Hand-over note after the visit to the leasing firm

They lease complete frying stations to chicken shops, take them back after a few years, clean them and lease them out again. They want a six-axis collaborative arm with a basket gripper, built on a head that closes the top of the station's pedestal. It works ten hours a day beside the staff, without a fence. Volume is 400 a year. It is a premium product.

What they need:

- 5 kg at the tool flange, gripper and basket included, at least 1.5 kg of it food. Reach 850 mm.
- Fryers stand on three sides, so the base turns at least 180° each way. Every joint reaches 150°/s.
- Their control cabinet gives 48 V, 20 A at most, and CAN through one cable. Average draw 370 W.
- Oil mist, steam, 40 °C and daily wiping with degreaser: IP54. No cables along the links.
- The pedestal frame has four M10 bolts on 270 × 230 mm. Room on top is 360 × 320 mm, cable apart. Everything we deliver weighs at most 35 kg.
- Tool flange to ISO 9409-1-50-4-M6, as they also lease other tools.
- Their basket is 290 × 150 × 130 mm and weighs 0.7 kg. Four 5 mm wires, 7 mm apart, form the handle. We may add to it. It waits on the station's rest, up to 3 mm out of place.
- A finger caught by the travelling jaws feels 140 N at most (ISO/TS 15066).
- A power cut drops neither arm nor basket. A technician can then free a joint by hand.
- Their technicians change a joint's drive on site with hand tools.

Our side: we machine, assemble and test in house. Within a day's drive we have foundries, forges, moulders, sheet-metal and wire shops, extruders, printers, platers and painters, board assemblers, and dealers in gears, motors and bearings.

# The design

**What the shoulder has to lift**

I size for the arm straight out and level with 5 kg on the flange. I make the upper arm 425 mm and the forearm 392 mm, and the wrist adds 110.7 mm, so the last axis stands 928 mm from the shoulder axis with the tool still plumb. The payload alone asks 5 × 9.81 × 0.928 = 46 Nm of J2. With the links and drives I estimate 137 Nm there, 60 at J3, 13 at J4 and 8 at J5, all to be confirmed on the first arm. J1 and J6 stand upright and mostly see acceleration.

These figures fall into two groups, so I use two joint sizes, three of each. One large size throughout would need fewer kinds of parts, but each wrist joint would gain about 2.4 kg. At 0.82, 0.82 and 0.93 m that adds 60 Nm to J2, which then needs nearly 200. Six sizes would fit the loads best, but each housing would be cast 400 times a year instead of 1,200.

An elbow in one plane is simpler, but the forearm then folds against the upper arm. I set the upper arm 148.4 mm to the side of the base axis and bring the forearm back by the same amount. The Ø86 and Ø82 tubes pass with 148.4 − 43 − 41 = 64 mm between them, so the basket can come in close to the post.

**One drive, built as a cartridge**

A joint needs high reduction, little backlash and a hole for the wires. A planetary gear of this ratio takes several stages and has backlash. I choose a bought hat-type strain wave gear with a crossed-roller output bearing, size 25 for the large joint and 17 for the small. The flexspline is held and the circular spline drives, so the ratio is 101. The large motor gives 1.9 Nm × 101 × 0.73 = 140 Nm, against J2's 137. The small joint is rated at 28 Nm, against 13. The size 25 gear is Ø110 in a Ø118 housing, which leaves 4 mm of wall, so no larger gear goes in.

That gear bears 140 Nm as a cycle's average, but only 87 Nm for its full life. Full load at full reach all day will shorten its life. A frying cycle spends little time there, but its average torque and the gear's hours have yet to be worked out before release.

The structure is lightly stressed. Its worst load is 318 Nm, when the brake stops a moving arm (worked out below). There the upper arm (86 outside, 77 inside, section modulus 22,300 mm³) sees 14 MPa, where even untreated A356 yields at about 80. Eight M5 screws at 40 mm radius, at about 8 kN each, hold 8 × 8,000 × 0.15 × 0.04 = 384 Nm by friction. The foot's M8 bolts stand in rows 107 mm apart and take 1.5 kN each. J1's output bearing is tilted by the same 318 Nm, still to be checked against the maker's limit.

**Holding the arm when the power goes**

A spring throws a pin between the six teeth of a star wheel on the motor shaft. If the star were fixed to the shaft, the rotor would stop dead and the gear would take the blow. So it turns between two bronze clutch plates that slip. Under 250 N, with a friction of 0.2 and lands from 23 mm radius, they hold 2 × 0.2 × 250 × 0.023 = 2.3 Nm. That is 232 Nm at the joint, 1.7 times J2's load. When it stops a moving arm, the gear's losses help and the joint sees 2.3 × 101 / 0.73 = 318 Nm, against the 369 Nm that the gear stands in an emergency stop. A fine-threaded nut sets the slip on the bench. If the faces get greasy and friction falls to 0.1, the clutch holds only 116 Nm and J2 relies on the gear's own friction. For that reason the lower plate also works as a slinger, throwing what creeps out of the bearing into a gutter. With staff beside the arm that isn't enough, so before each shift J2's motor, with the arm upright, pushes against the thrown pin with 1.9 Nm, or 192 Nm at the joint, and the arm stays parked if the clutch slips.

The solenoid has 72 Ω and takes 48²/72 = 32 W to pull in. Six held like that would use 192 W, half the power budget, so the boards drop them to 2 W each. With the cap off, a knob on the pin frees the joint by hand.

**Carrying the basket**

Bare pads on the handle would not do. With 1.5 kg of food the basket weighs 2.2 kg, and its middle hangs 149 mm out: 2.2 × 9.81 × 0.149 = 3.2 Nm. Even at the motor's full 139 N a jaw, two pads with a friction of 0.15, acting at about 10 mm radius, resist 0.4 Nm. So I clamp an aluminium block on the four wires, with an ear at each end that enters a pocket in each finger. The flanks carry the load by form with 0.4 mm of play. The grip goes through the ear's flat tip, so nothing wedges.

The ear's nose tapers at 35° over 5 mm. With play and lead-in it finds a pocket 3.5 + 0.2 + 0.5 = 4.2 mm off. Along the jaws, the open fingers clear the ears by 4.5 mm on each side.

One pinion drives two racks, so the jaws centre themselves. The 24 V gear motor gives 2.5 Nm at 0.63 A, and a single jaw that meets a finger would then press with 278 N. At 0.31 A it would be 137 N, with hardly any margin. So the current is limited to 0.25 A: 0.99 Nm / 9 mm = 110 N. The limit is never lifted, as the inductive sensor, which switches in the last 2 to 4 mm, can't tell shut jaws from a trapped finger. It only keeps the arm from lifting too early: when it switches, a centred basket has its ears at least 6 mm in their pockets. One that lies 3 mm off along the jaws may have an ear only 10.5 − 4 − 3 = 3.5 mm in, still on its taper, so the arm also waits until the jaws have stopped. The motor's output lock keeps the basket held without power. It would also hold a trapped finger, so the jaws need a hand release, which the model lacks.

**Materials and processes**

The six joint housings are A356, gravity die cast on sand cores, because 1,200 a year of each size pays for a die and the room inside is undercut. Elbow, upper arm and forearm are needed 400 times a year and are sand-cast. The ends are machined and the outside painted. Caps are moulded in PBT-GF30. The foot is turned from 6061 and stands on a 20 mm aluminium plate inside a 1.5 mm stainless skirt. Motor sleeves and end shields are turned 6061, which carries heat out. Gripper body and fingers are milled, the body anodised and the fingers left bare, so they have no paint to chip above the food.

**Grease out, heat out, wires through**

Each seam along the arm has a rubber ring, each output a thin-lip wiper and each cap a sponge gasket. Sheltered only by the skirt, the foot would be the weak place for IP54, so a 2 mm rubber ring lies in the plate under it, inside the bolts. A closed joint can't be ventilated, so the large drive boards shed heat through putty, a spreader and a block into the motor sleeve and housing. I estimate 80 °C at the switches over a 65 °C sleeve, still to be measured.

Supply and CAN run from board to board through the hollow shafts. As far as J3, four AWG20 wires a pole carry the 20 A. The large bundle is 6.8 mm thick in a 13 mm liner, so it can twist by a turn each way. The bundles are wear parts, with their life still to be tested. On arm and gripper, only a short loop between tool housing and gripper and the jaw sensor's lead lie outside.

**Putting it together and taking it apart**

Gear, motor, brake and board are built and set on the bench. An empty housing is screwed to its neighbour through the oblique cap opening. The port's screws stand in a horseshoe, so a ball-end driver passes the motor later on. The cartridge goes in from the output end, then the flange with its hollow shaft, which two set screws hold. In service this runs backwards, with no bond to break.

**Check against the brief**

- Reach: 928 mm against 850, met. Payload: J2 is at 137 of 140 Nm by estimate. At the full 5 kg with the basket pointing outward, 3.5 kg hangs 149 mm further out and adds 5 Nm, just over the rating but under the 200 Nm peak. At the 850 mm asked for, J2 bears at least 5 × 9.81 × 0.078 = 3.8 Nm less, so 138 Nm. To be tested: above 140 Nm, the links must get lighter or shorter. Gear life is the weak spot. Food: 5 − 1.3 for the gripper − 0.9 for the basket with its block = 2.8 kg against 1.5, met.
- Speed: 3,000 rpm / 101 gives 178°/s, met by the drives, though contact forces may hold the arm below 150°/s beside staff. Base turn: 360° each way against 180°, met.
- J2 may also turn 360°, and could strike the pedestal. Only the controller's zones prevent that. A hand can be crushed there, or in the 64 mm between the tubes, where ISO 13854 asks 100 mm, so the zones must be safety-rated and leave room for a hand. Whether the drive boards allow it has to be worked out, and the model has nothing for it yet. Until then work beside the staff without a fence is missed, and the arm can't be released.
- Supply and CAN through one cable: met, with two cores a pole at 10 A each.
- 370 W average, IP54 at 40 °C and ten hours a day: to be tested. Degreaser: not shown. Alkaline ones attack the bare aluminium of fingers, grip block and tool flange, so the leasing firm must name theirs, and the finish may have to change.
- Mass: 31.4 kg of 35, met. Head: 326 × 286 mm over the skirt's screw heads, in 360 × 320, met. M10 pattern of 270 × 230 mm, and tool flange with four M6 on Ø50: met.
- Cables: none along the links, met.
- Basket out of place: 4.2 mm by the ears' shape, met only if the grip of 55 N a jaw draws it in, which has to be tried before release. Finger force: 110 N by calculation, over the whole stroke. To be tested.
- Power cut: held by brakes and motor lock, with the greasy clutch as the doubt, to be tested; if J2 sinks, the clutch needs a seal. Hand release: met by the pin's knob, but a freed J2 or J3 can drop the arm, so a prop is needed, which isn't in the model yet.
- Drive change: met with hand tools, among them a pin extractor, as five bus plugs get their housings only after the wires have passed a shaft. For J1's drive the arm must first come off the plate.
- Collisions are sensed from motor current alone, as there are no torque sensors. Contact forces of the moving arm are to be tested before release. The controller lets it run no faster than they allow. Whether slower frying will do must be asked of the leasing firm.
- Cost: not costed.

design.py (build123d, millimetres) builds the pieces and their assembly, and ends with product, the parts list, where each made piece names the folder of its shop programs. Part 1 of 4:

FILE: design.py
"""Six-axis collaborative arm (5 kg, 850 mm) with a basket gripper, on the head of a frying station's pedestal."""
from functools import cache
from math import atan, cos, pi, radians, sin, sqrt, tan
from types import SimpleNamespace as Sizes

from build123d import *


# ---- Axes
SHOULDER_HEIGHT, UPPER_ARM, FOREARM, FLANGE_REACH = 169.2, 425, 392, 96.7
BASE_ANGLE, SHOULDER_LEAN, ELBOW_BEND = 8, 25, 74
WRIST_PITCH = 90 - SHOULDER_LEAN - ELBOW_BEND  # the tool hangs plumb
GEAR_RATIO = 101  # 100:1 strain wave gear, flexspline held, circular spline driven

# ---- Screws: pitch, clearance hole, head, key, counterbore. Class 12.9 inside, A4-80 outside.
# All take medium threadlocker but those of the plastic caps, which go in dry at 0.4 Nm against steel sleeves.
PITCH = {2: 0.4, 2.5: 0.45, 3: 0.5, 4: 0.7, 5: 0.8, 6: 1, 8: 1.25}
CLEAR = {2: 2.4, 2.5: 2.9, 3: 3.4, 4: 4.5, 5: 5.5, 6: 6.6, 8: 9, 10: 11}
HEAD = {2: 3.8, 2.5: 4.5, 3: 5.5, 4: 7, 5: 8.5, 6: 10, 8: 13}
KEY = {2: 1.5, 2.5: 2, 3: 2.5, 4: 3, 5: 4, 6: 5, 8: 6}
CBORE = {3: 6, 4: 8, 5: 10, 6: 11}
LEAD = 0.4  # lead-in chamfer
CORE_FILLET, SPOT_FACE = 2, 1.6  # inside the castings
SQUEEZE, SEAM_GRIP, WIPER_GRIP, LIP = 0.18, 0.8, 0.25, 0.3  # rubber seals have their free sizes, the joint wipers their stretched ones; LIP is how far a thin lip is bent back
WIPER_BEAD = (0.6, 1)  # height and width of the rim that keeps a joint's wiper in its groove
SLIP, BOND, DOWEL_GRIP = 0.03, 0.06, 0.02  # on diameter: spigot play, adhesive gap, undersize of a dowel's seat
CLOSE, BEARING_GRIP = 0.015, 0.01  # play of the seats that centre the wave generator in its gear; interference of a thin bearing's pressed ring
FLAT_PLAY = 0.1  # across the motor shaft's flats, which only drive: its ground diameter centres what sits on them

# ---- The two joint sizes. z runs from the output face toward the cap; the side port looks along +x.
LARGE = Sizes(
    name="Large", radius=59, port=70, height=78.4, end=7.4, blend=9, band=2.5,
    cap_top=1.03, cap_wall=2.5, cap_screw=3, cap_screws=((52, 30), (-44, 35)),  # the rear pair stands 5 further out, past the motor
    wall=5, boss=4.5, boss_depth=11, ledge=7.5,
    port_wall=8, pilot=52, port_screw=5, port_circle=40, dowel=4, dowel_at=48,
    flange=9.5, wiper=3, wiper_free_bore=100, spline=86, spline_screw=4, spline_circle=38.5, nose_seal=(22, 28, 4),
    gear=110, gear_length=34, teeth=64, gear_screw=4, gear_screws=(30, 22), gear_circle=51, gear_step=26, brim=4, roller=3.5, cam=(13.5, 25.5),
    seat_play=0.1, sleeve=90, sleeve_flange=5, register=2, shield=4.5, bearing=(25, 37, 7), inner_ring=28.8, seal=(25, 32, 4),
    stator=76, air_gap=45, stack_length=24, winding=3.5, rotor_bore=28, lead_slot=10,
    shaft_bore=20, shaft_end=24, circlip=(22.9, 1.2, 3), tube=(18, 14), hub_bearing=(20, 27, 4), hub_inner_ring=22.6,
    preload_washer=(0.5, 4, 3.35, 200), brake_washer=(0.6, 3, 3.15, 250),  # strip, waves, free height, newtons at work
    star=1.5, clutch=52, clutch_plate=2, land=3, nut=(32, 2.5), brake_spring=2, brake_spring_d=33, pin=4, pin_at=33, solenoid=(16, 20, 8),
    motor_ring=38, output_ring=30, pillar=(3, 13, 10, 5), board_pillar=(3, 10, 8, 5), pillar_circle=41, plate_dowel=20, tie_y=15.5, bundle=6.8)
SMALL = Sizes(
    name="Small", radius=42.5, port=49, height=61.7, end=5.7, blend=5, band=2,
    cap_top=1.08, cap_wall=2, cap_screw=2.5, cap_screws=((37.5, 19.5), (-31.5, 24.5)),  # the rear pair stands 5 further out, past the motor
    wall=4, boss=3.5, boss_depth=9, ledge=6.5,
    port_wall=6, pilot=36, port_screw=3, port_circle=28.5, dowel=3, dowel_at=34,
    flange=7.5, wiper=2.5, wiper_free_bore=72, spline=60, spline_screw=3, spline_circle=27, nose_seal=(15, 21, 3),
    gear=80, gear_length=26.5, teeth=44, gear_screw=3, gear_screws=(25, 18), gear_circle=37, gear_step=19.5, brim=3.5, roller=2.5, cam=(11, 20),
    seat_play=0.06, sleeve=62, sleeve_flange=4, register=1.5, shield=4, bearing=(17, 26, 5), inner_ring=19.9, seal=(17, 23, 3),
    stator=50, air_gap=31, stack_length=14, winding=4, rotor_bore=19, lead_slot=7,
    shaft_bore=13, shaft_end=16, circlip=(15.2, 1, 2.2), tube=(12, 9), hub_bearing=(15, 21, 4), hub_inner_ring=17.2,
    preload_washer=(0.5, 3, 3.2, 100), brake_washer=(0.35, 3, 2.4, 85),
    star=1.2, clutch=32, clutch_plate=1.5, land=2, nut=(23, 2), brake_spring=1.5, brake_spring_d=22, pin=3, pin_at=22.5, solenoid=(13, 16, 6),
    motor_ring=26, output_ring=23, pillar=(2.5, 11, 8, 4), board_pillar=(2.5, 9, 8, 4), pillar_circle=28, plate_dowel=18, tie_y=11.3, bundle=3.6)
SPIGOT, REBATE, RECESS, SHIELD_PILOT = 3, 3, 4, 1.5  # output spigot, seam ring's seat, circular spline's seat, end shield's spigot
WAVE, PRELOAD, RING_WIDTH, PLATE, PCB = 2, 0.3, 3, 3, 1.6  # the bearings' wave spring at work, wave springs' overlap, encoder rings, encoder plate, boards
SHIELD_LIP, RUN_GAP, BEARING_FLANGE, HUB_COLLAR, LINER = 1, 0.5, 0.8, 4, 0.4
CLUTCH_RELIEF, GUTTER, STAR_WEB = 0.3, 2, 2  # inside a clutch plate's friction land; round the lower plate; beside the star's windows
NUT_PITCH, NUT_RELIEF, NUT_NOTCH = 0.5, (0.4, 1), (1.2, 3)  # the brake nut's thread; depth and width of its relief, and of the notches for a hook spanner
for s in (LARGE, SMALL):
    s.gear_top = s.flange + s.gear_length
    s.hat = s.gear_top - s.brim
    s.gear_pilot = s.spline + 4
    s.seat = s.gear_top + s.sleeve_flange
    s.pocket = s.flange - s.nose_seal[2]
    s.nose = s.cam[1] + 2  # seal, wave spring and front bearing lie inside the flexspline
    s.spring_at = s.nose + s.seal[2] + 1
    s.front_bearing = s.spring_at + WAVE
    s.floor = s.gear_top + 1
    s.stack = (s.floor + RUN_GAP + s.winding, s.floor + RUN_GAP + s.winding + s.stack_length)
    s.sleeve_top = s.stack[1] + s.winding + 1 + SHIELD_PILOT
    s.shield_top = s.sleeve_top + s.shield
    s.rear_bearing = s.shield_top - s.clutch_plate - SHIELD_LIP - s.bearing[2]
    s.flats = s.nose_seal[0] + 0.1
    s.star_at = s.shield_top + RUN_GAP
    s.clutch_at = (s.star_at - s.clutch_plate, s.star_at + s.star)
    s.ring_at = s.clutch_at[1] + s.clutch_plate + s.brake_spring
    s.circlip_at = s.cam[0] - s.circlip[1]
    s.nut_at = s.ring_at + RING_WIDTH
    s.shaft_top = s.nut_at + s.nut[1]
    s.pin_tip = s.clutch_at[1] + RUN_GAP
    s.throw = s.pin_tip - s.shield_top + 1
    s.plate_at = s.shield_top + s.pillar[1]
    s.plate_top = s.plate_at + PLATE
    s.hub_at = s.plate_at - BEARING_FLANGE
    s.collar_at = s.plate_top + RUN_GAP + RING_WIDTH
    s.board_at = s.plate_top + s.board_pillar[1]
    s.journal = s.tube[0] - 1
    s.ring_seat = s.hub_bearing[0] + 1.5
    s.motor_head_at = s.motor_ring / 2 + 3.5
    s.output_head_at = s.output_ring / 2 + 4
# The drive boards' sockets: bus by the shaft, bus by the port, motor, brake, motor encoder, output encoder, fused bus to the wrist
LARGE.sockets = dict(J1=(-26, LARGE.tie_y), J2=(-26, -LARGE.tie_y), J3=(0, 31), J4=(30, 15), J5=(-15, -29), J6=(0, -29), J7=(-27.5, 3))
SMALL.sockets = dict(J1=(-18.5, 10), J2=(-17, -SMALL.tie_y), J3=(-1, 22), J4=(22, 11.2), J5=(-10, -20.5), J6=(0, -18))
# The nets on the bus sockets' pins. A small board's J1 has one more pair, fused for the thin wires to the tool
LARGE.pins = {**dict.fromkeys(("J1", "J2"), "+48V " * 4 + "CANH " + "GND " * 4 + "CANL"), "J7": "+48V_WRIST +48V_WRIST CANH GND GND CANL"}
SMALL.pins = {"J1": "+48V +48V CANH +48V_TOOL GND GND CANL GND", "J2": "+48V +48V CANH GND GND CANL"}
TOOL_BUS_PINS = "+48V_TOOL CANH CANL GND"
PEG, PEGS_AHEAD, TOOL_BUS_SOCKET = 1.7, {1: 2.54, 2: 3.67}, (-21.5, 0)  # a Nano-Fit header's two pegs, ahead of its middle by its rows
GEAR_SCREWS, UNIT_SCREWS, SPLINE_SCREWS = 12, 3, 16  # as on hat-type reducers of sizes 25 and 17
# A port's screws stand in a horseshoe, so that with the cap off a ball-end driver reaches each one past the motor
PORT_ANGLES = (22.5, 67.5, 90, 112.5, -112.5, -90, -67.5, -22.5)
PILLAR_ANGLES, DOWEL_ANGLES, SOLENOID_ANGLE, LEAD_ANGLE, SET_SCREW_ANGLES = (70, 180, 290), (160, 340), 0, 135, (112, 202)
MOTOR_HEAD_ANGLE, MOTOR_HEAD_NOTCH, OUTPUT_HEAD_ANGLE, BOSS_ANGLE = 213, 228, 270, 42
HEAD_SCREWS, HEAD_NOSE, STAR_TEETH, FINE, PLATE_DOWEL = 5.5, 6, 6, 0.75, 3
BRIDGE, BRIDGE_FINGER, TIE_AT = (4, 3, 5), 7, 3.5  # the tie bridge's width, underside and top; its fingers, and the ties on them
# The half bridges under a drive board: pitch of their three columns, pitch of the rows of high switch, low switch and shunt, and y of the first row
LARGE.stage, SMALL.stage = (8.4, 7.6, -14.5), (6, 4.5, -10.2)
# A large joint's bridges shed their heat by gap pad, spreader, encoder plate, heat block and end shield into motor sleeve and housing.
SPREADER, SPREADER_FEET, SPREADER_ANGLES = (26, -11, -34), (21, -43.6, 3.5), (260, 280)  # width, from and to in y; width, end and height of its feet; their screws
HEAD_TUNNEL, LEAD_TUNNEL, HEAT_BLOCK_IN = (16.4, -23.5, 4.5), 6, -36  # width, end and height over the output read head; width over its lead; clear of the star
GAP_PAD, SWITCH_CASE, SHUNT_CASE = 1.5, (5.2, 6.2, 1), (3.3, 6.4, 1.2)
ZERO_MARK = (2, 6, 0.5)  # width, length and depth of the notch that a joint is zeroed by

# ---- Caps. Shares are of the housing's radius.
RIM_OFFSET, RIM_LENGTH, RIM_POINTS = 0.175, 1.24, 24
CROWN_SHIFT, CROWN_TILT, CROWN_OVAL, CROWN_EGG, CROWN_EDGE = -0.3, 17, (0.72, 0.8), 0.045, 0.15
GASKET, GASKET_SQUEEZED, CAP_FLOOR, CAP_THREAD, CAP_SLEEVE = 1.5, 1, 2.5, 5.5, 0.5
CAP_GATE, GATE_ROOM = (1.3, 7), 0.4  # how far in and how wide the gate lies under the rim; the gasket's clearance round its stub
WELL_MOUTH = (35, 4, 15)  # bearing, width and floor of the notch that ends a large cap's steep wells on a land, not a feather edge
COVER_HEIGHT, COVER_OVAL, COVER_BAND, COVER_RELIEF, COVER_DIMPLES = 15, (61, 47), 34, 1.2, (22, -35.5)
COVER_SCALLOP, COVER_EDGE = (40, 77), 5  # radius and centre of the scallop at each side; the blend round the flat

# ---- Tubes, foot and pedestal head
UPPER_D, FORE_D, TUBE_WALL, TRIM = 86, 82, 4.5, 4.5
UPPER_FLARE, FORE_FLARE = (14, 29), (17, 38)
UPPER_TUBE, FORE_TUBE = UPPER_ARM - 2 * LARGE.port, FOREARM - LARGE.port - SMALL.port
FOOT_D, FOOT_RIM, FOOT_CONE, FOOT_BOLTS = 173, 15, 64, 76
FOOT_HEIGHT = SHOULDER_HEIGHT - LARGE.height
FOOT_BLENDS, SCOOP, FOOT_WASHER = {FOOT_RIM: 5, FOOT_CONE: 20}, (10, 12), (8.4, 16, 1.6)  # radii by height; radius and flare of a bolt's scoop; ISO 7089
FOOT_SEAL, FOOT_GROOVE = (130, 2), (2.7, 1.5)  # bore and cord; width and depth of its groove in the plate
BASE_SOCKET, TIE_POST = (67, 33), (40, 6.2, 55)  # the seat, out and up; x, y and length of the post that the bus is tied to
SOCKET_FLANGE, SOCKET_SCREWS, SOCKET_BODY, SOCKET_RECESS = (26, 3), 20, (16, 7), (28, 4.5)  # side and thickness; pitch; d and depth; side and corner
BED, BED_CORNER, BED_SHIFT = (317, 277, 20), 13, 40
BED_ANCHORS = (270, 230)
SKIRT, SKIRT_HEIGHT, SKIRT_GAP, SKIRT_HOLE = 1.5, 100.5, 0.5, 121
SKIRT_EDGE = 0.3  # cut edges that a hand meets are broken so far when the welded halves are polished
SKIRT_SCREWS, SKIRT_SCREW_Z, GROMMET_HOLE, BASE_CABLE = (65, 90), 12, 26, 10.5
ENTRY_SCREWS = 30  # each side of the cable
ENTRY_PLATE = (36, 72, 3)  # height, width, thickness

# ---- Tool end; z runs down from J6's output face. The flange is ISO 9409-1-50-4-M6.
TOOL_CUP, TOOL_FACE, TOOL_SOCKET, TOOL_MARK = 23, FLANGE_REACH - SMALL.height, (41, -13), -9
TOOL_ROOM, TOOL_SCREWS, SPACER, TOOL_BOARD, TOOL_SPACER_AT, TOOL_SPACERS = 63, 36, 5, 60, 24, (45, 135, 225, 315)
O_RING, O_GROOVE, ISO_THREAD, TOOL_SPIGOT = 1, (1.4, 0.8), 9, 2  # cord; width and depth of its groove
TOOL_GROMMET = (2.1, 8, 11, 1.5, 1.2)  # bore, hole, rim, the floor that it sits in, lip
ISO_PILOT, ISO_RECESS, ISO_CIRCLE, ISO_DEPTH, ISO_DOWEL, FLANGE_D = 63, 31.5, 25, 6, 6, 81

# ---- Gripper; z runs down from the top of its body. The jaws are drawn shut on the basket, each 15 further in than when it waits
ADAPTER, BODY, BODY_CORNER, BODY_SCREWS, LID, LID_LIP = (96, 64, 11), (94, 60, 60), 3, (84, 50), 4, 1
ADAPTER_SPIGOT = ISO_RECESS - 0.08  # its play takes up the error in the dowel's place
ROOM, ROOM_CORNER, WAY, PINION_ROOM, LID_SCREWS = (86, 50, 41), 18, (7.9, 20.05, 14), 37, (40, 50)
ROOM_SEAL, ROOM_GROOVE = 1.5, (2, 1.15, 2)  # cord; width and depth of its groove, and its distance from the room
BAY_AT, BAY, BAY_CORNER = 26.5, (47, 17), 4.2  # the recess that a jaw runs out of: its back wall, width and height
RACK_WIPER, RACK_WIPER_SQUEEZED, WIPER_PLATE, WIPER_SCREWS = 1, 0.85, 3, (-49, -56)
FRONT_HOLES, SIDE_COVER, SIDE_COVER_Z, SIDE_SCREWS = (32, -28, 6, 3), (52, 38, 1), -21, (41, 30)  # apart, height, d and depth; the cover at the sockets
MODULE, PINION_TEETH, PINION_WIDTH, PINION_BORE, BACKLASH = 1, 18, 10, 6, 0.1
PINION_HUB, PINION_KEY, PINION_SCREW = (14, 5.5), (2, 14, 0.9), 3  # d and length; the DIN 6885 key's width, length and height over the shaft; the set screw on it
MOTOR_D, MOTOR_LENGTH, MOTOR_PILOT, MOTOR_SCREWS = 36, 37, 22, 14  # the pinion passes the pilot's hole
RACK_TAIL, RACK_END, RACK_GAPS, RACK_Y, LUG = -25.7, 47, range(-7, 3), (8, 20), (12, 84)
GRIP_BOARD, GRIP_BOARD_AT, GRIP_BOARD_SCREWS = (20, 36), 29, ((-6, 14), (-6, -14))
GRIP_SOCKET_Z, GLAND_AT, LAMP_AT, JAW_STROKE = -9, (-12, -21), (-21.5, -21), 15
LAMP = (6, 0.5, 10)  # thread, its pitch and length
SENSOR, SENSOR_AT = (8, 22), (-sum(RACK_Y) / 2, WAY[2] / 2 - BODY[2])
STOP_AT, STOP_PIN, STOP_SLOT, OVERRUN = (-12, 15), (4, 8.5, 2.5), (5, 3), 0.5  # a rack's stop pin: place; d, depth of its seat and height; its slot; travel past the block
FINGER_IN, FINGER_T, FINGER_W, FINGER_TOP, FINGER_TIP, FINGER_SCREWS = 41, 15, 40, -65, -144, (-70.5, -79.5)
PAD_IN, PAD_W, PAD_TOP = 33, 48, -105
POCKET_PLAY, POCKET_LEAD, POCKET_CORNER, POCKET_RELIEF, REBATE_END = 0.4, 0.5, 2.2, 4, -88  # the ear's pocket; the foot of the rebate for the rack's lug
BLOCK_W, BLOCK_T, BLOCK_Z, BLOCK_SCREWS, BLOCK_NOTCH, BLOCK_EDGE = 62, 10, (-172, -105), (44, 50), (28, 4), 1.5
EAR_SPAN, EAR_H, EAR_Z = 87, 24, -124
EAR_LAND, EAR_NOSE = 7.5, 35  # an ear's parallel flanks; the angle of its nose, which finds a pocket that is 4 off
POCKET = (2 * BLOCK_T + POCKET_PLAY, EAR_H + POCKET_PLAY, EAR_SPAN / 2 - PAD_IN)
HANGER, HANGER_Z, HANGER_SCREWS = (42, 26, 28, 2), (-150, -128), (32, -143)  # width of its leg; width and reach of its tongue; sheet
BASKET_RIM, BASKET_FLOOR, BASKET_DEPTH, BASKET_Z, MESH = (150, 290), (126, 262), 128, -177, 10
ROD, HANDLE_RODS, HANDLE_RISE, HANDLE_LENGTH, ROD_BAND = 5, (-10.5, -3.5, 3.5, 10.5), 15, 195, (28, 7, 8)
HANDLE_SHANK, HANDLE_COAT, HANDLE_LOOP, RIM_WIRE = (40, 135), 0.7, 19, (3, 6)  # the dipped shank, from and to; half the loop's width; d and drop of the rim's second wire

# ---- Places
FLIP, TO_X = Rot(180, 0, 0), Rot(0, 90, 0) * Rot(0, 0, 180)


def polar(radius, angle, z=0):
    return Rot(0, 0, angle) * Pos(radius, 0, z)


def ring_of(radius, z, count, start):
    return [polar(radius, start + 360 * k / count, z) for k in range(count)]


def port_ring(s, z=0):
    return [polar(s.port_circle, angle, z) for angle in PORT_ANGLES]


def gear_ring(s, z=0):
    return ring_of(s.gear_circle, z, GEAR_SCREWS, -120)


def ledge_ring(s, z=0):
    """The gear screws that go on into the housing."""
    return gear_ring(s, z)[:-UNIT_SCREWS]


def unit_ring(s, z=0):
    """Those under the cap, which end in the motor sleeve and make gear and motor one unit."""
    return gear_ring(s, z)[-UNIT_SCREWS:]


def spline_ring(s, z=0):
    return ring_of(s.spline_circle, z, SPLINE_SCREWS, 180 / SPLINE_SCREWS)


def corners(length, width):
    return [(i * length / 2, j * width / 2) for i, j in ((1, 1), (-1, 1), (-1, -1), (1, -1))]


def port_of(s):
    """The side port's face, z pointing out of it."""
    return Pos(s.port, 0, s.height) * TO_X


def rim_of(s, height=0):
    """The oblique face that the cap sits on."""
    return Plane((0, 0, height), x_dir=(1, 0, 1), z_dir=(-1, 0, 1)).offset(RIM_OFFSET * s.radius)


def cap_screws(s):
    return [(u, side * v) for u, v in s.cap_screws for side in (1, -1)]


def pillar_places(s, z=0):
    return [polar(s.pillar_circle, angle, z) for angle in PILLAR_ANGLES]


def spreader_screws(s, z=0):
    """The small joints' bridges lose half a watt, and have no spreader."""
    return [polar(s.pillar_circle, angle, z) for angle in SPREADER_ANGLES if s is LARGE]


def stack_holes(s, z=0):
    """All that goes through encoder plate and end shield into the motor sleeve."""
    return pillar_places(s, z) + spreader_screws(s, z)


def dowel_places(s, z=0):
    return [polar(s.pillar_circle - 0.5, angle, z) for angle in DOWEL_ANGLES]


def pegs(socket, rows, ways, facing=1):
    return [(socket[0] + facing * PEGS_AHEAD[rows], socket[1] + side * 1.25 * (ways - 1)) for side in (1, -1)]


def set_screws(s):
    return [polar(s.journal / 2 + HUB_COLLAR, angle, s.collar_at + HUB_COLLAR / 2) * TO_X for angle in SET_SCREW_ANGLES]


def tie_place(s, side):
    """The root of a finger of the tie bridge, x along it: 1 for the bus by the shaft, -1 for that by the port."""
    return Pos(pillar_places(s)[0].position.X, side * s.tie_y) * Rot(0, 0, 90 + 90 * side)


def clutch_places(s):
    """Each plate with its land toward the star."""
    return [Pos(0, 0, s.clutch_at[0]), Pos(0, 0, s.clutch_at[1] + s.clutch_plate) * FLIP]


def head_places(s):
    return [polar(s.motor_head_at, MOTOR_HEAD_ANGLE, s.plate_top), polar(s.output_head_at, OUTPUT_HEAD_ANGLE, s.plate_top)]


def head_screws(s):
    return [place * Pos(0, side * HEAD_SCREWS) for place in head_places(s) for side in (1, -1)]


ELBOW_PORTS = [Pos(0, 0, -LARGE.port) * Rot(0, 180, 0), Pos(LARGE.port, 0, 0) * TO_X]
ELBOW_POST = Pos(LARGE.pilot / 2 + 8, 0, LARGE.port_wall - LARGE.port)
FOOT = Pos(0, 0, BED[2])
FOOT_PORT = Pos(0, 0, FOOT_HEIGHT) * Rot(0, 0, 180)
OUT1 = FOOT * FOOT_PORT
J1 = OUT1 * Rot(0, 0, BASE_ANGLE + 90)
OUT2 = J1 * port_of(LARGE)
J2 = OUT2 * Rot(0, 0, -SHOULDER_LEAN)
J3 = J2 * Pos(UPPER_ARM, 0, 0) * Rot(0, 0, 180)
OUT3 = J3 * Rot(0, 0, -ELBOW_BEND)
ELBOW = OUT3 * ELBOW_PORTS[0].inverse()
J4 = ELBOW * Pos(FOREARM, 0, -SMALL.height) * Rot(0, 0, 180)
OUT4 = J4 * Rot(0, 0, WRIST_PITCH)
J5 = OUT4 * port_of(SMALL).inverse()
OUT5 = J5 * Rot(0, 0, -90)
J6 = OUT5 * port_of(SMALL).inverse()
OUT6 = J6 * Rot(0, 0, 180 - BASE_ANGLE)
GRIPPER = OUT6 * Pos(0, 0, -TOOL_FACE - ADAPTER[2])
PEDESTAL = Pos(0, BED_SHIFT, 0)
SKIRT_PLACES = [Location(Plane((x * SKIRT_SCREWS[0], y * BED[1] / 2, SKIRT_SCREW_Z), z_dir=(0, y, 0))) for x, y in corners(2, 2)] + [
    Location(Plane((x * BED[0] / 2, y * SKIRT_SCREWS[1], SKIRT_SCREW_Z), z_dir=(x, 0, 0))) for x, y in corners(2, 2)]
SOCKET_HOLES = corners(SOCKET_SCREWS, SOCKET_SCREWS)
ENTRY_HOLES = [(0, ENTRY_SCREWS), (0, -ENTRY_SCREWS)]
BLOCK_HOLES = [(x, sum(BLOCK_Z) / 2 + z) for x, z in corners(*BLOCK_SCREWS)]
HANGER_HOLES = [(side * HANGER_SCREWS[0] / 2, HANGER_SCREWS[1]) for side in (1, -1)]


# ---- Shared features
def broken(points):
    """A half section's corners (r, z); a third number is a chamfer on that corner."""
    out = []
    for before, corner, after in zip(points[-1:] + points[:-1], points, points[1:] + points[:1]):
        here = Vector(corner[:2])
        out += [here + (Vector(p[:2]) - here).normalized() * corner[2] for p in (before, after)] if len(corner) > 2 else [here]
    return [(p.X, p.Y) for p in out]


def turned(points):
    with BuildPart() as part:
        with BuildSketch(Plane.XZ):
            Polygon(*broken(points), align=None)
        revolve(axis=Axis.Z)
    return part.part


def rounded(outline):
    """A sketch from corners (x, y, radius)."""
    with BuildSketch() as sketch:
        Polygon(*[(x, y) for x, y, _ in outline], align=None)
        for x, y, r in outline:
            if r:
                fillet(sketch.vertices().sort_by_distance((x, y, 0))[0], r)
    return sketch.sketch


def ring_section(bore, outside, low, high, edge=0):
    return [(r, z, edge) if edge else (r, z) for r, z in ((bore / 2, low), (outside / 2, low), (outside / 2, high), (bore / 2, high))]


def drilled(d, depth):
    """A blind hole down from z = 0, with the drill's point."""
    return turned([(0, 0), (0, -depth - 0.18 * d), (d / 2, -depth), (d / 2, 0)])


def tapped(d, depth):
    """A blind thread down from z = 0; its core hole goes three pitches further."""
    core, bottom = d - PITCH[d], depth + 3 * PITCH[d]
    return turned([(0, 0), (0, -bottom - 0.18 * core), (core / 2, -bottom), (core / 2, -depth), (d / 2, -depth), (d / 2, 0)])


def rim_outline(s, inset=0):
    """Where the oblique face cuts barrel and port: two half ellipses."""
    offset, points = RIM_OFFSET * s.radius, []
    for u, v in oval(RIM_LENGTH, 1):
        a, b, c = u * u / 2 + v * v, abs(u) * offset / 2, offset ** 2 / 2 - (s.radius - inset) ** 2
        reach = (sqrt(b * b - a * c) - b) / a
        points.append((reach * u, reach * v))
    return points


def oval(length, width, shift=0, egg=0):
    turns = [2 * pi * k / RIM_POINTS for k in range(RIM_POINTS)]
    return [(shift + length * cos(t), width * sin(t) * (1 - egg * cos(t))) for t in turns]


def closed(points):
    return Wire([Edge.make_spline([Vector(p) for p in points], periodic=True, parameters=list(range(RIM_POINTS + 1)))])


def knee(radius, down, out, blend):
    """Barrel and port, mitred and blended; their axes meet at the origin."""
    mitres = [Plane((blend * (1 - cos(radians(a))), 0, blend * (sin(radians(a)) - 1)), x_dir=(-1, 0, 1), z_dir=(1, 0, 1)) for a in (0, 22.5, 45, 67.5, 90)]
    with BuildPart() as part:
        for mitre in mitres:
            with BuildSketch(mitre):
                Ellipse(radius * sqrt(2), radius)
        loft()
        add(Solid.make_cylinder(radius, 3 * down, Plane((0, 0, -down), x_dir=(-1, 0, 0), z_dir=(0, 0, 1))).split(mitres[0], Keep.BOTTOM))
        add(Solid.make_cylinder(radius, 3 * out, Plane((out, 0, 0), x_dir=(0, 0, 1), z_dir=(-1, 0, 0))).split(mitres[-1], Keep.TOP))
    return part.part


def knee_room(s, down):
    """The cored room of a housing, less the bosses for the cap's screws"""
    core = split(knee(s.radius - s.wall, s.height + 20, s.port + 20, s.blend), Plane.YZ.offset(s.port - s.port_wall - SPOT_FACE), Keep.BOTTOM)
    core = split(core, Plane.XY.offset(-down), Keep.TOP)
    core = fillet(core.faces().filter_by(GeomType.PLANE).edges(), CORE_FILLET)
    with BuildPart() as part:
        add(core)
        with BuildSketch(rim_of(s).offset(-s.boss_depth)):
            for u, v in cap_screws(s):
                with Locations((u, 1.5 * v)):
                    SlotCenterToCenter(abs(v), 2 * s.boss, rotation=90)
        extrude(amount=s.boss_depth + 6, mode=Mode.SUBTRACT)
    return part.part


def port_holes(s):
    """Pilot bore, spot-faced screw holes and dowel hole of a cast port whose face is z = 0"""
    with BuildPart() as part:
        add(turned([(0, 0), (0, -s.port_wall - 2), (s.pilot / 2, -s.port_wall - 2), (s.pilot / 2, -LEAD), (s.pilot / 2 + LEAD, 0)]))
        with Locations(*port_ring(s, -s.port_wall)):
            Cylinder(CLEAR[s.port_screw] / 2, s.port_wall, align=ON)
            Cylinder(CBORE[s.port_screw] / 2, 2, align=UNDER)
        with Locations((s.dowel_at, 0)):
            Cylinder((s.dowel + 0.05) / 2, s.port_wall + 2, align=UNDER)
    return part.part


ON, UNDER = (Align.CENTER, Align.CENTER, Align.MIN), (Align.CENTER, Align.CENTER, Align.MAX)


# ---- Housings, caps and tubes
def housing(s):
    centre = Pos(0, 0, s.height)
    room = centre * knee_room(s, s.height - s.seat - s.ledge)
    bore = turned([(0, s.end), (s.gear / 2 + LEAD, s.end), (s.gear / 2, s.end + LEAD), (s.gear / 2, s.seat),
                   (s.sleeve / 2 + 0.5, s.seat), (s.sleeve / 2 + 0.5, s.seat + 2 * s.ledge), (0, s.seat + 2 * s.ledge)])
    holes, thread, gear_thread = port_holes(s), tapped(s.cap_screw, CAP_THREAD), tapped(s.gear_screw, s.ledge + CORE_FILLET)
    with BuildPart() as part:
        add(knee(s.radius, s.height - s.end, s.port, s.blend).moved(centre))
        split(bisect_by=rim_of(s, s.height), keep=Keep.BOTTOM)
        add(room, mode=Mode.SUBTRACT)
        add(bore, mode=Mode.SUBTRACT)
        with Locations(*ledge_ring(s, s.seat)), Locations(FLIP):
            add(gear_thread, mode=Mode.SUBTRACT)
        with Locations(port_of(s)):
            add(holes, mode=Mode.SUBTRACT)
        with Locations(rim_of(s, s.height)), Locations(*cap_screws(s)):
            add(thread, mode=Mode.SUBTRACT)
        with BuildSketch(Plane.YZ.offset(ZERO_MARK[2] - s.radius)), Locations((0, s.end + 1)):
            SlotOverall(ZERO_MARK[1], ZERO_MARK[0], rotation=90)
        extrude(amount=-1, mode=Mode.SUBTRACT)
    return part.part


def make_elbow():
    s = LARGE
    room, holes, thread = knee_room(s, s.port - s.port_wall - SPOT_FACE), port_holes(s), tapped(s.cap_screw, CAP_THREAD)
    with BuildPart() as part:
        add(knee(s.radius, s.port, s.port, s.blend))
        split(bisect_by=rim_of(s), keep=Keep.BOTTOM)
        add(room, mode=Mode.SUBTRACT)
        with Locations(*ELBOW_PORTS):
            add(holes, mode=Mode.SUBTRACT)
        with Locations(ELBOW_POST):
            Cylinder(2, s.port_wall, align=UNDER, mode=Mode.SUBTRACT)
            Cylinder(CBORE[s.port_screw] / 2, 2, align=ON, mode=Mode.SUBTRACT)
        with Locations(rim_of(s)), Locations(*cap_screws(s)):
            add(thread, mode=Mode.SUBTRACT)
    return part.part


def cap_body(s, inset=0):
    """The cap's skin, standing on the oblique face: a flank that carries the barrel on, and a tilted crown."""
    tilt, edge = radians(CROWN_TILT), CROWN_EDGE * s.radius - inset
    crown = Plane((CROWN_SHIFT * s.radius, 0, s.cap_top * s.radius), x_dir=(cos(tilt), 0, sin(tilt)), z_dir=(-sin(tilt), 0, cos(tilt)))
    crown = Plane(rim_of(s).location.inverse() * crown.offset(-inset).location)
    length, width = (share * s.radius - inset for share in CROWN_OVAL)
    rounds = [[crown.offset(-drop * edge).from_local_coords(p) for p in oval(length - 1.3 * pull * edge, width - pull * edge, -0.5 * pull * edge, CROWN_EGG)]
              for drop, pull in ((0.8, 0), (0.5, 0.15), (0.24, 0.4), (0.07, 0.72), (0, 1.1))]
    rim = [Vector(p) for p in rim_outline(s, inset)]
    waist = [(a + b) / 2 + Vector(0, 0.035 * a.Y * min(1, max(0, 0.7 - 1.5 * a.X / s.radius))) for a, b in zip(rim, rounds[0])]
    with BuildPart() as part:
        add(Solid.make_loft([closed(points) for points in (rim, waist, rounds[0])]))
        loft([Face(closed(points)) for points in rounds])
    return part.part


def cover_dome(s, rim_inset, top_inset):
    rim, top = rim_outline(s, rim_inset), oval(COVER_OVAL[0] - top_inset / 2, COVER_OVAL[1] - top_inset / 2)
    with BuildPart() as part:
        loft([Face(closed([(a + (u - a) * pull, b + (v - b) * pull, rise * (COVER_HEIGHT - top_inset)) for (a, b), (u, v) in zip(rim, top)]))
              for rise, pull in ((0, 0), (0.55, 0.4), (1, 1))])
        fillet(part.faces().sort_by(Axis.Z)[-1].edges(), COVER_EDGE - top_inset)
    return part.part


def cover_body(s, inset=0):
    """The elbow's low oval cover. Its sunk band and the two scallops run down the flank and fade out above the rim; the inside follows them."""
    skin, floor = cover_dome(s, inset, inset), cover_dome(s, inset - COVER_RELIEF / 2, inset + COVER_RELIEF)
    with BuildPart() as relief:
        with BuildSketch(Plane.XY.offset(COVER_HEIGHT + 1)):
            Rectangle(3 * s.radius, COVER_BAND + 2 * inset)
            with GridLocations(0, 2 * COVER_SCALLOP[1], 1, 2):
                Circle(COVER_SCALLOP[0] + inset)
            if not inset:
                with Locations((0, COVER_DIMPLES[1])), GridLocations(2 * COVER_DIMPLES[0], 0, 2, 1):
                    Circle(1.8)
        extrude(amount=-COVER_HEIGHT, taper=3)
        add(floor, mode=Mode.SUBTRACT)
    with BuildPart() as part:
        add(skin)
        add(relief.part, mode=Mode.SUBTRACT)
    return part.part


def cap_bosses(s):
    """Round the screw wells, inside the cap"""
    radius = HEAD[s.cap_screw] / 2 + 1.6
    with BuildPart() as part:
        with Locations(*[(u, v, -1) for u, v in cap_screws(s)]):
            Cone(radius, radius + 0.7, 40, align=ON)
    return part.part


def cap_wells(s):
    hole, well, floor = s.cap_screw / 2 + CAP_SLEEVE + 0.05, HEAD[s.cap_screw] / 2 + 0.3, GASKET_SQUEEZED + CAP_FLOOR
    one = turned([(0, 0), (hole, 0), (hole, floor), (well, floor), (well + 0.7, floor + 40), (0, floor + 40)])
    (bearing, width, land), (u, v) = WELL_MOUTH, s.cap_screws[0]
    mouth = turned([(0, land), (width / 2, land, 0.8), (width / 2 + 0.4, land + 20), (0, land + 20)])
    with BuildPart() as part:
        with Locations(*cap_screws(s)):
            add(one)
        if s is LARGE:
            with Locations(*[Pos(u, side * v) * polar(well + 0.5, side * bearing) for side in (1, -1)]):
                add(mouth)
    return part.part


def cap(s, body=cap_body):
    skin, room, wells = body(s), body(s, s.cap_wall) - cap_bosses(s), cap_wells(s)
    with BuildPart() as part:
        add(skin)
        split(bisect_by=Plane.XY.offset(GASKET_SQUEEZED))
        add(room, mode=Mode.SUBTRACT)
        add(wells, mode=Mode.SUBTRACT)
    return part.part


def make_elbow_cover():
    return cap(LARGE, cover_body)


def gasket(s):
    outside, inside = Face(closed(rim_outline(s))), Face(closed(rim_outline(s, s.wall)))
    axis, gear = RIM_OFFSET * s.radius, s.gear / 2 + 0.2
    with BuildSketch() as relief:  # where the gear rises into the cap
        with Locations((axis, 0)):
            Ellipse(gear * sqrt(2), gear)
        split(bisect_by=Plane.YZ.offset((s.seat + 1 - s.height) * sqrt(2) - axis), keep=Keep.BOTTOM)
    with BuildPart() as part:
        with BuildSketch():
            add(outside)
            add(inside, mode=Mode.SUBTRACT)
            add(relief.sketch, mode=Mode.SUBTRACT)
            with Locations(rim_outline(s)[0]):  # the stub of the cap's gate lies here, and the seal runs on behind it
                RectangleRounded(2 * (CAP_GATE[0] + GATE_ROOM), CAP_GATE[1] + 3, 1.5, mode=Mode.SUBTRACT)
            with Locations(*cap_screws(s)):
                Circle(s.cap_screw / 2 + 3.8)
                Circle(s.cap_screw / 2 + CAP_SLEEVE + 0.1, mode=Mode.SUBTRACT)
        extrude(amount=GASKET)
    return part.part


def make_cap_sleeve(s):
    """Takes a cap screw's force past plastic and gasket"""
    return turned(ring_section(s.cap_screw + 0.2, s.cap_screw + 2 * CAP_SLEEVE, 0, GASKET_SQUEEZED + CAP_FLOOR))


def tube_end(s, trim):
    """Half section of a tube's machined end, from its cable hole outward. It repeats an output flange's face."""
    seat = s.radius - REBATE
    return [(s.pilot / 2 - 4, -SPIGOT, LEAD), ((s.pilot - SLIP) / 2, -SPIGOT, LEAD), ((s.pilot - SLIP) / 2, 0), (seat, 0, LEAD), (seat, s.band + trim)]


def far_end(points, length):
    return [(r, length - z, *rest) for r, z, *rest in reversed(points)]


def flare(d, steps):
    return [(LARGE.radius, LARGE.band + TRIM), (LARGE.radius, steps[0]), (d / 2, steps[1])]


def throat(s, d, depth):
    """The cored room behind a tube's end"""
    return [(s.pilot / 2 - 6, depth), (d / 2 - TUBE_WALL, depth + 10, 4)]


UPPER = Sizes(length=UPPER_TUBE, ends=((LARGE, TRIM), (LARGE, TRIM)),
              skin=flare(UPPER_D, UPPER_FLARE) + far_end(flare(UPPER_D, UPPER_FLARE), UPPER_TUBE),
              room=throat(LARGE, UPPER_D, 10) + far_end(throat(LARGE, UPPER_D, 10), UPPER_TUBE))
FORE = Sizes(length=FORE_TUBE, ends=((LARGE, TRIM), (SMALL, 0)),
             skin=flare(FORE_D, FORE_FLARE) + far_end([(SMALL.radius, SMALL.band), (SMALL.radius, 10), (FORE_D / 2, 22)], FORE_TUBE),
             room=throat(LARGE, FORE_D, 10) + far_end(throat(SMALL, FORE_D, 9), FORE_TUBE))


def tube_skin(t):
    with BuildPart() as part:
        with BuildSketch(Plane.XZ) as section:
            Polygon((0, t.skin[0][1]), *t.skin, (0, t.skin[-1][1]), align=None)
            fillet(section.vertices().filter_by_position(Axis.Y, t.skin[1][1], t.skin[-2][1]), 7)
        revolve(axis=Axis.Z)
    return part.part


def tube(t):
    near, far = tube_end(*t.ends[0]), far_end(tube_end(*t.ends[1]), t.length)
    skin = tube_skin(t)
    ends = [turned(near + [(near[0][0], near[-1][1])]), turned([(far[-1][0], far[0][1])] + far)]
    room = turned([(0, t.room[0][1]), *t.room, (0, t.room[-1][1])])
    with BuildPart() as part:
        add([skin, *ends])
        add(room, mode=Mode.SUBTRACT)
        for (s, _), face in zip(t.ends, (FLIP, Pos(0, 0, t.length))):
            thread, dowel = tapped(s.port_screw, s.port_wall + 2), drilled(s.dowel - DOWEL_GRIP, 7)
            with Locations(face):
                Cylinder(s.pilot / 2 - 4, 20, align=UNDER, mode=Mode.SUBTRACT)
                with Locations(*port_ring(s)):
                    add(thread, mode=Mode.SUBTRACT)
                with Locations((s.dowel_at, 0)):
                    add(dowel, mode=Mode.SUBTRACT)
    return part.part


def make_upper_arm():
    return tube(UPPER)


def make_forearm():
    return tube(FORE)


TRIM_SECTION = ring_section(2 * (LARGE.radius - REBATE) + 0.1, 2 * LARGE.radius, LARGE.band, LARGE.band + TRIM, LEAD)


def make_trim_ring():
    return turned(TRIM_SECTION)


# ---- Made pieces of a joint, in the joint's frame
def flange_section(s):
    spigot, seat, skirt, rim = (s.pilot - SLIP) / 2, s.radius - REBATE, s.gear / 2 - s.wiper + WIPER_BEAD[0], s.end - 0.4
    return [(s.journal / 2, -SPIGOT, 1), (spigot, -SPIGOT, LEAD), (spigot, 0), (seat, 0, LEAD), (seat, s.band), (s.radius, s.band, LEAD), (s.radius, rim, LEAD),
            (skirt, rim), (skirt, s.flange + RECESS, LEAD), (s.spline / 2, s.flange + RECESS, LEAD), (s.spline / 2, s.flange),
            (s.nose_seal[1] / 2, s.flange, LEAD), (s.nose_seal[1] / 2, s.pocket), (s.journal / 2, s.pocket, 0.2)]


def wiper_groove(s):
    """Diameter, from and to: the wiper's seat on the output flange."""
    return s.gear - 2 * s.wiper, s.end - 0.4, s.flange + RECESS - WIPER_BEAD[1]


def output_flange(s):
    seat, low, high = wiper_groove(s)
    groove = turned(ring_section(seat, s.gear, low, high))
    with BuildPart() as part:
        add(turned(flange_section(s)))
        add(groove, mode=Mode.SUBTRACT)
        with Locations(*port_ring(s)):
            Hole(s.port_screw / 2)
        with Locations(FLIP), Locations(*spline_ring(s)):
            CounterBoreHole(CLEAR[s.spline_screw] / 2, CBORE[s.spline_screw] / 2, s.spline_screw + 0.4)
        with Locations((s.dowel_at, 0)):
            Hole((s.dowel - DOWEL_GRIP) / 2)
    return part.part


def output_shaft_section(s):
    outside, bore, seat, journal, step, top = s.tube[0] / 2, s.tube[1] / 2, (s.journal - BOND) / 2, (s.journal - SLIP) / 2, s.hub_at - 1, s.board_at + 1
    return [(bore, 1 - SPIGOT, 0.3), (seat, 1 - SPIGOT, 0.3), (seat, s.pocket), (outside, s.pocket), (outside, step), (journal, step), (journal, top, 0.3), (bore, top, 0.3)]


def motor_shaft_section(s, stock=0):
    land, end, journal = s.nose_seal[0] / 2 + stock, (s.shaft_end - CLOSE) / 2 + stock, (s.bearing[0] + BEARING_GRIP) / 2 + stock
    bore, rotor, collar, tip, step, shoulder = s.shaft_bore / 2, (s.rotor_bore - BOND) / 2 + stock, s.rotor_bore / 2 + 1, s.pocket + RUN_GAP, s.flange + 1, s.front_bearing + s.bearing[2]
    return [(bore, tip, 0.2), (land, tip, LEAD), (land, step), (end, step, 0.2), (end, s.cam[1]), (journal, s.cam[1], 0.2), (journal, shoulder), (collar - 0.8, shoulder),
            (collar - 0.8, s.stack[0] - 3), (collar, s.stack[0] - 3), (collar, s.stack[0]), (rotor, s.stack[0]), (rotor, s.rear_bearing, 0.3), (journal, s.rear_bearing),
            (journal, s.clutch_at[0], 0.2), (end, s.clutch_at[0]), (end, s.nut_at - NUT_RELIEF[1]), (s.shaft_end / 2, s.nut_at), (s.shaft_end / 2, s.shaft_top, 0.3), (bore, s.shaft_top, 0.2)]


def shaft_grooves(s):
    """Diameter, from and to: the DIN 471 groove before the wave generator, and the relief of the brake nut's thread."""
    return [(s.circlip[0], s.circlip_at, s.cam[0] + 0.1), (s.shaft_end - 2 * NUT_RELIEF[0], s.nut_at - NUT_RELIEF[1], s.nut_at)]


def motor_shaft(s):
    grooves = [turned(ring_section(d, s.shaft_end + 1, low, high)) for d, low, high in shaft_grooves(s)]
    with BuildPart() as part:
        add(turned(motor_shaft_section(s)))
        add(grooves, mode=Mode.SUBTRACT)
        for z, side in ((s.cam[1], UNDER), (s.clutch_at[0], ON)):  # flats drive the wave generator, and the clutch plates and encoder ring
            with Locations(*ring_of(s.flats / 2 + 1, z, 2, 0)):
                Box(2, s.shaft_end, 20, align=side, mode=Mode.SUBTRACT)
    return part.part


def flatted_bore(s, play, flat_play):
    with BuildSketch() as bore:
        Circle((s.shaft_end + play) / 2)
        Rectangle(s.flats + flat_play, 2 * s.shaft_end, mode=Mode.INTERSECT)
    return bore.sketch


def sleeve_section(s):
    seal, boss, pilot, flange, seat = s.seal[1] / 2, s.bearing[1] / 2 + 4, (s.gear_pilot - CLOSE) / 2, (s.gear - s.seat_play) / 2, (s.bearing[1] + CLOSE) / 2
    under, lip = s.gear_top - s.register, seal - 0.8
    return [(seal, s.nose, LEAD), (boss, s.nose, LEAD), (boss, under), (pilot, under, 0.3), (pilot, s.gear_top), (flange, s.gear_top, LEAD), (flange, s.seat, LEAD), (s.sleeve / 2, s.seat),
            (s.sleeve / 2, s.sleeve_top, LEAD), ((s.stator + BOND) / 2, s.sleeve_top, LEAD), ((s.stator + BOND) / 2, s.stack[0]), (s.stator / 2 - 1.2, s.stack[0]),
            (s.stator / 2 - 1.2, s.floor), (seat, s.floor, LEAD), (seat, s.spring_at), (lip, s.spring_at), (lip, s.spring_at - 1), (seal, s.spring_at - 1)]


def motor_sleeve(s):
    thread = tapped(s.pillar[0], 7)
    with BuildPart() as part:
        add(turned(sleeve_section(s)))
        with Locations(*ledge_ring(s, s.seat)):
            Hole(CLEAR[s.gear_screw] / 2)
        with Locations(*unit_ring(s, s.seat)):
            Hole(s.gear_screw / 2)
        with Locations(*stack_holes(s, s.sleeve_top)):
            add(thread, mode=Mode.SUBTRACT)
        with Locations(polar(s.pillar_circle, LEAD_ANGLE, s.stack[1])):  # keys the stator by its lead-out
            Box(16, s.lead_slot, 20, align=ON, mode=Mode.SUBTRACT)
    return part.part


def shield_section(s):
    seat, pilot, lip, back = (s.bearing[1] + CLOSE) / 2, (s.stator + BOND - SLIP) / 2, s.inner_ring / 2 + 1, s.rear_bearing + s.bearing[2]
    under, well, sunk = s.sleeve_top - SHIELD_PILOT, s.clutch / 2 + GUTTER, s.shield_top - s.clutch_plate
    return [(seat, s.rear_bearing, LEAD), (seat + 2, s.rear_bearing, LEAD), (seat + 2, under), (pilot, under, LEAD), (pilot, s.sleeve_top),
            (s.sleeve / 2, s.sleeve_top, LEAD), (s.sleeve / 2, s.shield_top, LEAD), (well, s.shield_top, 0.3), (well, sunk), (lip, sunk), (lip, back), (seat, back)]


def lead_notch(s):
    """The way of the motor leads past end shield and encoder plate."""
    with BuildSketch() as notch:
        with Locations(polar(s.pillar_circle + 6, LEAD_ANGLE)):
            SlotCenterToCenter(10, s.lead_slot)
    return notch.sketch


def end_shield(s):
    notch = lead_notch(s)
    with BuildPart() as part:
        add(turned(shield_section(s)))
        with Locations(*stack_holes(s, s.shield_top)):
            Hole(CLEAR[s.pillar[0]] / 2)
        with Locations(*dowel_places(s, s.shield_top)):
            Hole((PLATE_DOWEL - DOWEL_GRIP) / 2)
        with Locations(polar(s.pin_at, SOLENOID_ANGLE, s.shield_top)):  # steadies the thrown brake pin
            Hole(s.pin / 2 + 0.1)
        extrude(notch, s.shield_top, mode=Mode.SUBTRACT)
    return part.part

def star_wheel(s):
    """Runs free on the motor shaft: only the friction of the two clutch plates takes it along."""
    bore, land, hub, tip = s.shaft_end / 2, s.clutch / 2 - s.land, s.clutch / 2 + 0.5, s.pin_at + s.pin / 2
    with BuildLine() as window:  # three of them keep down the mass that strikes the pin
        CenterArc((0, 0), (bore + land) / 2, -40, 80)
    with BuildPart() as part:
        with BuildSketch() as sketch:
            Circle(hub)
            with PolarLocations(0, STAR_TEETH, SOLENOID_ANGLE + 180 / STAR_TEETH):
                Polygon((hub - 2, -s.pin), (tip, -s.pin / 2), (tip, s.pin / 2), (hub - 2, s.pin), align=None)
            fillet(sketch.vertices(), 1.2)
            Circle(bore + 0.12, mode=Mode.SUBTRACT)
            with PolarLocations(0, 3):
                SlotArc(window.edge(), land - bore - 2 * STAR_WEB, mode=Mode.SUBTRACT)
        extrude(amount=s.star)
    return part.part


def clutch_plate(s):
    """Bears on the star only by the land at its rim, however it dishes. The lower one is also the slinger:
    its back throws what creeps out of the sealed bearing into the end shield's gutter."""
    bore = flatted_bore(s, 0.2, 0.15)
    with BuildPart() as part:
        with BuildSketch():
            Circle(s.clutch / 2)
            add(bore, mode=Mode.SUBTRACT)
        extrude(amount=s.clutch_plate)
        with Locations((0, 0, s.clutch_plate)):
            Cylinder(s.clutch / 2 - s.land, CLUTCH_RELIEF, align=UNDER, mode=Mode.SUBTRACT)
    return part.part


def brake_nut(s):
    """Sets the slip torque, and is then locked with wicking threadlocker. The encoder ring under it sits on the flats, so no slip turns it."""
    with BuildPart() as part:
        with BuildSketch():
            Circle(s.nut[0] / 2)
            Circle(s.shaft_end / 2, mode=Mode.SUBTRACT)
            with PolarLocations(s.nut[0] / 2, 6):
                Rectangle(2 * NUT_NOTCH[0], NUT_NOTCH[1], mode=Mode.SUBTRACT)
        extrude(amount=s.nut[1])
    return part.part


def encoder_plate(s):
    notch = lead_notch(s)
    with BuildPart() as part:
        with BuildSketch(Plane.XY.offset(s.plate_at)):
            Circle(s.sleeve / 2)
            Circle((s.hub_bearing[1] - BEARING_GRIP) / 2, mode=Mode.SUBTRACT)
            add(notch, mode=Mode.SUBTRACT)
        extrude(amount=PLATE)
        with Locations(*stack_holes(s, s.plate_top)):
            Hole(CLEAR[s.pillar[0]] / 2)
        with Locations(*dowel_places(s, s.plate_top)):
            Hole((PLATE_DOWEL + SLIP) / 2)
        with Locations(polar(s.pin_at, SOLENOID_ANGLE, s.plate_top)):
            Hole(s.solenoid[2] / 2)
        with Locations(head_places(s)[0]):
            Hole(HEAD_NOSE / 2 + 0.1)
        with Locations(*head_screws(s)):
            Hole(1)
    return part.part


def hub_section(s):
    bore, journal, seat, collar = s.journal / 2, (s.hub_bearing[0] - SLIP) / 2, (s.ring_seat - SLIP) / 2, s.journal / 2 + HUB_COLLAR
    shoulder, top = s.hub_at + s.hub_bearing[2], s.collar_at + HUB_COLLAR
    return [(bore, s.hub_at, LEAD), (journal, s.hub_at, 0.3), (journal, shoulder), (seat, shoulder, 0.2), (seat, s.collar_at), (collar, s.collar_at), (collar, top, 0.2), (bore, top, 0.2)]


def bush(s):
    """Carries the output encoder's ring in the plate's own bearing; the output shaft plugs into it, and two set screws hold it."""
    with BuildPart() as part:
        add(turned(hub_section(s)))
        with Locations(*set_screws(s)):
            Hole(1, HUB_COLLAR + 1)
    return part.part


def tie_bridge(s):
    """Stands on the drive board; each bus is tied along one of its fingers."""
    (width, under, top), feet = BRIDGE, pillar_places(s)[::2]
    with BuildPart() as part:
        with BuildSketch(Plane.XY.offset(under)):
            with Locations((feet[0].position.X, 0)):
                Rectangle(width, 2 * feet[0].position.Y)
            with Locations(tie_place(s, 1), tie_place(s, -1)):
                Rectangle(BRIDGE_FINGER - 1, width, align=(Align.MIN, Align.CENTER))
                with Locations((BRIDGE_FINGER - 1, 0)):
                    SlotOverall(width + 3, 2, rotation=90)
        extrude(amount=top - under)
        with Locations(*feet):
            Cylinder(s.pillar[0] + 0.3, top, align=ON)
            Hole(CLEAR[s.pillar[0]] / 2)
    return part.part


def heat_block_outline():
    (width, end, _), start = SPREADER_FEET, HEAT_BLOCK_IN
    return [(x, (start + end) / 2 + y, 1) for x, y in corners(width, start - end)]


def make_large_heat_block():
    """Fills the gap between end shield and encoder plate under the spreader's feet. These faces take heat paste."""
    s, plan = LARGE, rounded(heat_block_outline())
    with BuildPart() as part:
        extrude(plan, s.pillar[1])
        with Locations(*spreader_screws(s)):
            Hole(CLEAR[s.pillar[0]] / 2)
    return part.part


SPREADER_HEIGHT = LARGE.board_pillar[1] - GAP_PAD
SPREADER_HUB, SPREADER_RING = LARGE.journal / 2 + HUB_COLLAR + RUN_GAP, LARGE.output_ring / 2 + RUN_GAP  # clear of what turns with the output


def spreader_outline():
    """Seen from the board: x, y and corner radius. Its inner edge is notched round the encoder's hub."""
    (width, start, end), (feet, toe, _) = SPREADER, SPREADER_FEET
    half = [(feet / 2, toe, 1), (feet / 2, end, 3.5), (width / 2, end + 4, 2), (width / 2, start, 1), (7.5, start, 1), (2.5, -SPREADER_HUB, 5)]
    return half + [(-x, y, r) for x, y, r in reversed(half)]


def spreader_tunnels():
    """Width, from and to in y: over encoder ring, read head and the head's lead."""
    ring = -sqrt(SPREADER_RING ** 2 - (HEAD_TUNNEL[0] / 2) ** 2)
    return [(SPREADER[0] + 8, ring + 8, ring), (HEAD_TUNNEL[0], ring + 4, HEAD_TUNNEL[1]), (LEAD_TUNNEL, HEAD_TUNNEL[1] + 4, SPREADER_FEET[1] - 4)]


def make_large_heat_spreader():
    """Stands on the encoder plate, astride the output read head, with its roof under the half bridges."""
    s, plan = LARGE, rounded(spreader_outline())
    with BuildPart() as part:
        extrude(plan, SPREADER_HEIGHT)
        with BuildSketch():
            for width, start, end in spreader_tunnels():
                with Locations((0, (start + end) / 2)):
                    RectangleRounded(width, start - end, POCKET_CORNER)
        extrude(amount=HEAD_TUNNEL[2], mode=Mode.SUBTRACT)
        with Locations((0, SPREADER[2], SPREADER_FEET[2])):
            Box(SPREADER[0], 20, SPREADER_HEIGHT, align=(Align.CENTER, Align.MAX, Align.MIN), mode=Mode.SUBTRACT)
        with Locations(*spreader_screws(s)):
            Hole(CLEAR[s.pillar[0]] / 2)
    return part.part


def stage_places(s):
    """High switch, low switch and shunt of each phase."""
    across, along, first = s.stage
    return [[(k * across, y) for y in (first, first - along, first - 2 * along - 0.3)] for k in (-1, 0, 1)]


def make_gap_pad():
    """Insulating putty, drawn as it has flowed round switches and shunts; it leaves no force on the board."""
    width, start, end = SPREADER
    with BuildPart() as part:
        with BuildSketch():
            with Locations((0, (start + end) / 2)):
                Rectangle(width - 2, start - end)
            Circle(SPREADER_HUB + 1, mode=Mode.SUBTRACT)
        extrude(amount=GAP_PAD)
        for column in stage_places(LARGE):
            for place, case in zip(column, (SWITCH_CASE, SWITCH_CASE, SHUNT_CASE)):
                with Locations((*place, GAP_PAD)):
                    Box(*case, align=UNDER, mode=Mode.SUBTRACT)
    return part.part


def board_notches(s):
    """Angle, inner centre and width of the notches for solenoid, motor leads, encoder leads and the housing's two bosses."""
    return [(SOLENOID_ANGLE, s.pin_at, s.solenoid[0] + 1.5), (LEAD_ANGLE, s.pillar_circle + 0.5, s.lead_slot),
            (MOTOR_HEAD_NOTCH, s.sleeve / 2 - 3, 6), (OUTPUT_HEAD_ANGLE, s.sleeve / 2 - 3, 6), (BOSS_ANGLE, s.sleeve / 2 + 6, 18), (-BOSS_ANGLE, s.sleeve / 2 + 6, 18)]


def drive_board(s):
    peg_holes = [peg for ref, nets in s.pins.items() for peg in pegs(s.sockets[ref], 2, len(nets.split()) // 2)] + pegs(s.sockets["J3"], 1, 3, -1) * (s is SMALL)
    with BuildPart() as part:
        with BuildSketch():
            Circle(s.sleeve / 2)
            Circle(s.journal / 2 + 1, mode=Mode.SUBTRACT)
            for angle, start, width in board_notches(s):
                with Locations(polar(start + 10, angle)):
                    SlotCenterToCenter(20, width, mode=Mode.SUBTRACT)
            with Locations(*pillar_places(s)):
                Circle(s.pillar[0] / 2 + 0.1, mode=Mode.SUBTRACT)
            with Locations(*peg_holes):
                Circle(PEG / 2, mode=Mode.SUBTRACT)
        extrude(amount=PCB)
    return part.part


def make_large_housing():
    return housing(LARGE)


def make_small_housing():
    return housing(SMALL)


def make_large_cap():
    return cap(LARGE)


def make_small_cap():
    return cap(SMALL)


def make_large_gasket():
    return gasket(LARGE)


def make_small_gasket():
    return gasket(SMALL)


def make_large_output_flange():
    return output_flange(LARGE)


def make_small_output_flange():
    return output_flange(SMALL)


def make_large_output_shaft():
    return turned(output_shaft_section(LARGE))


def make_small_output_shaft():
    return turned(output_shaft_section(SMALL))
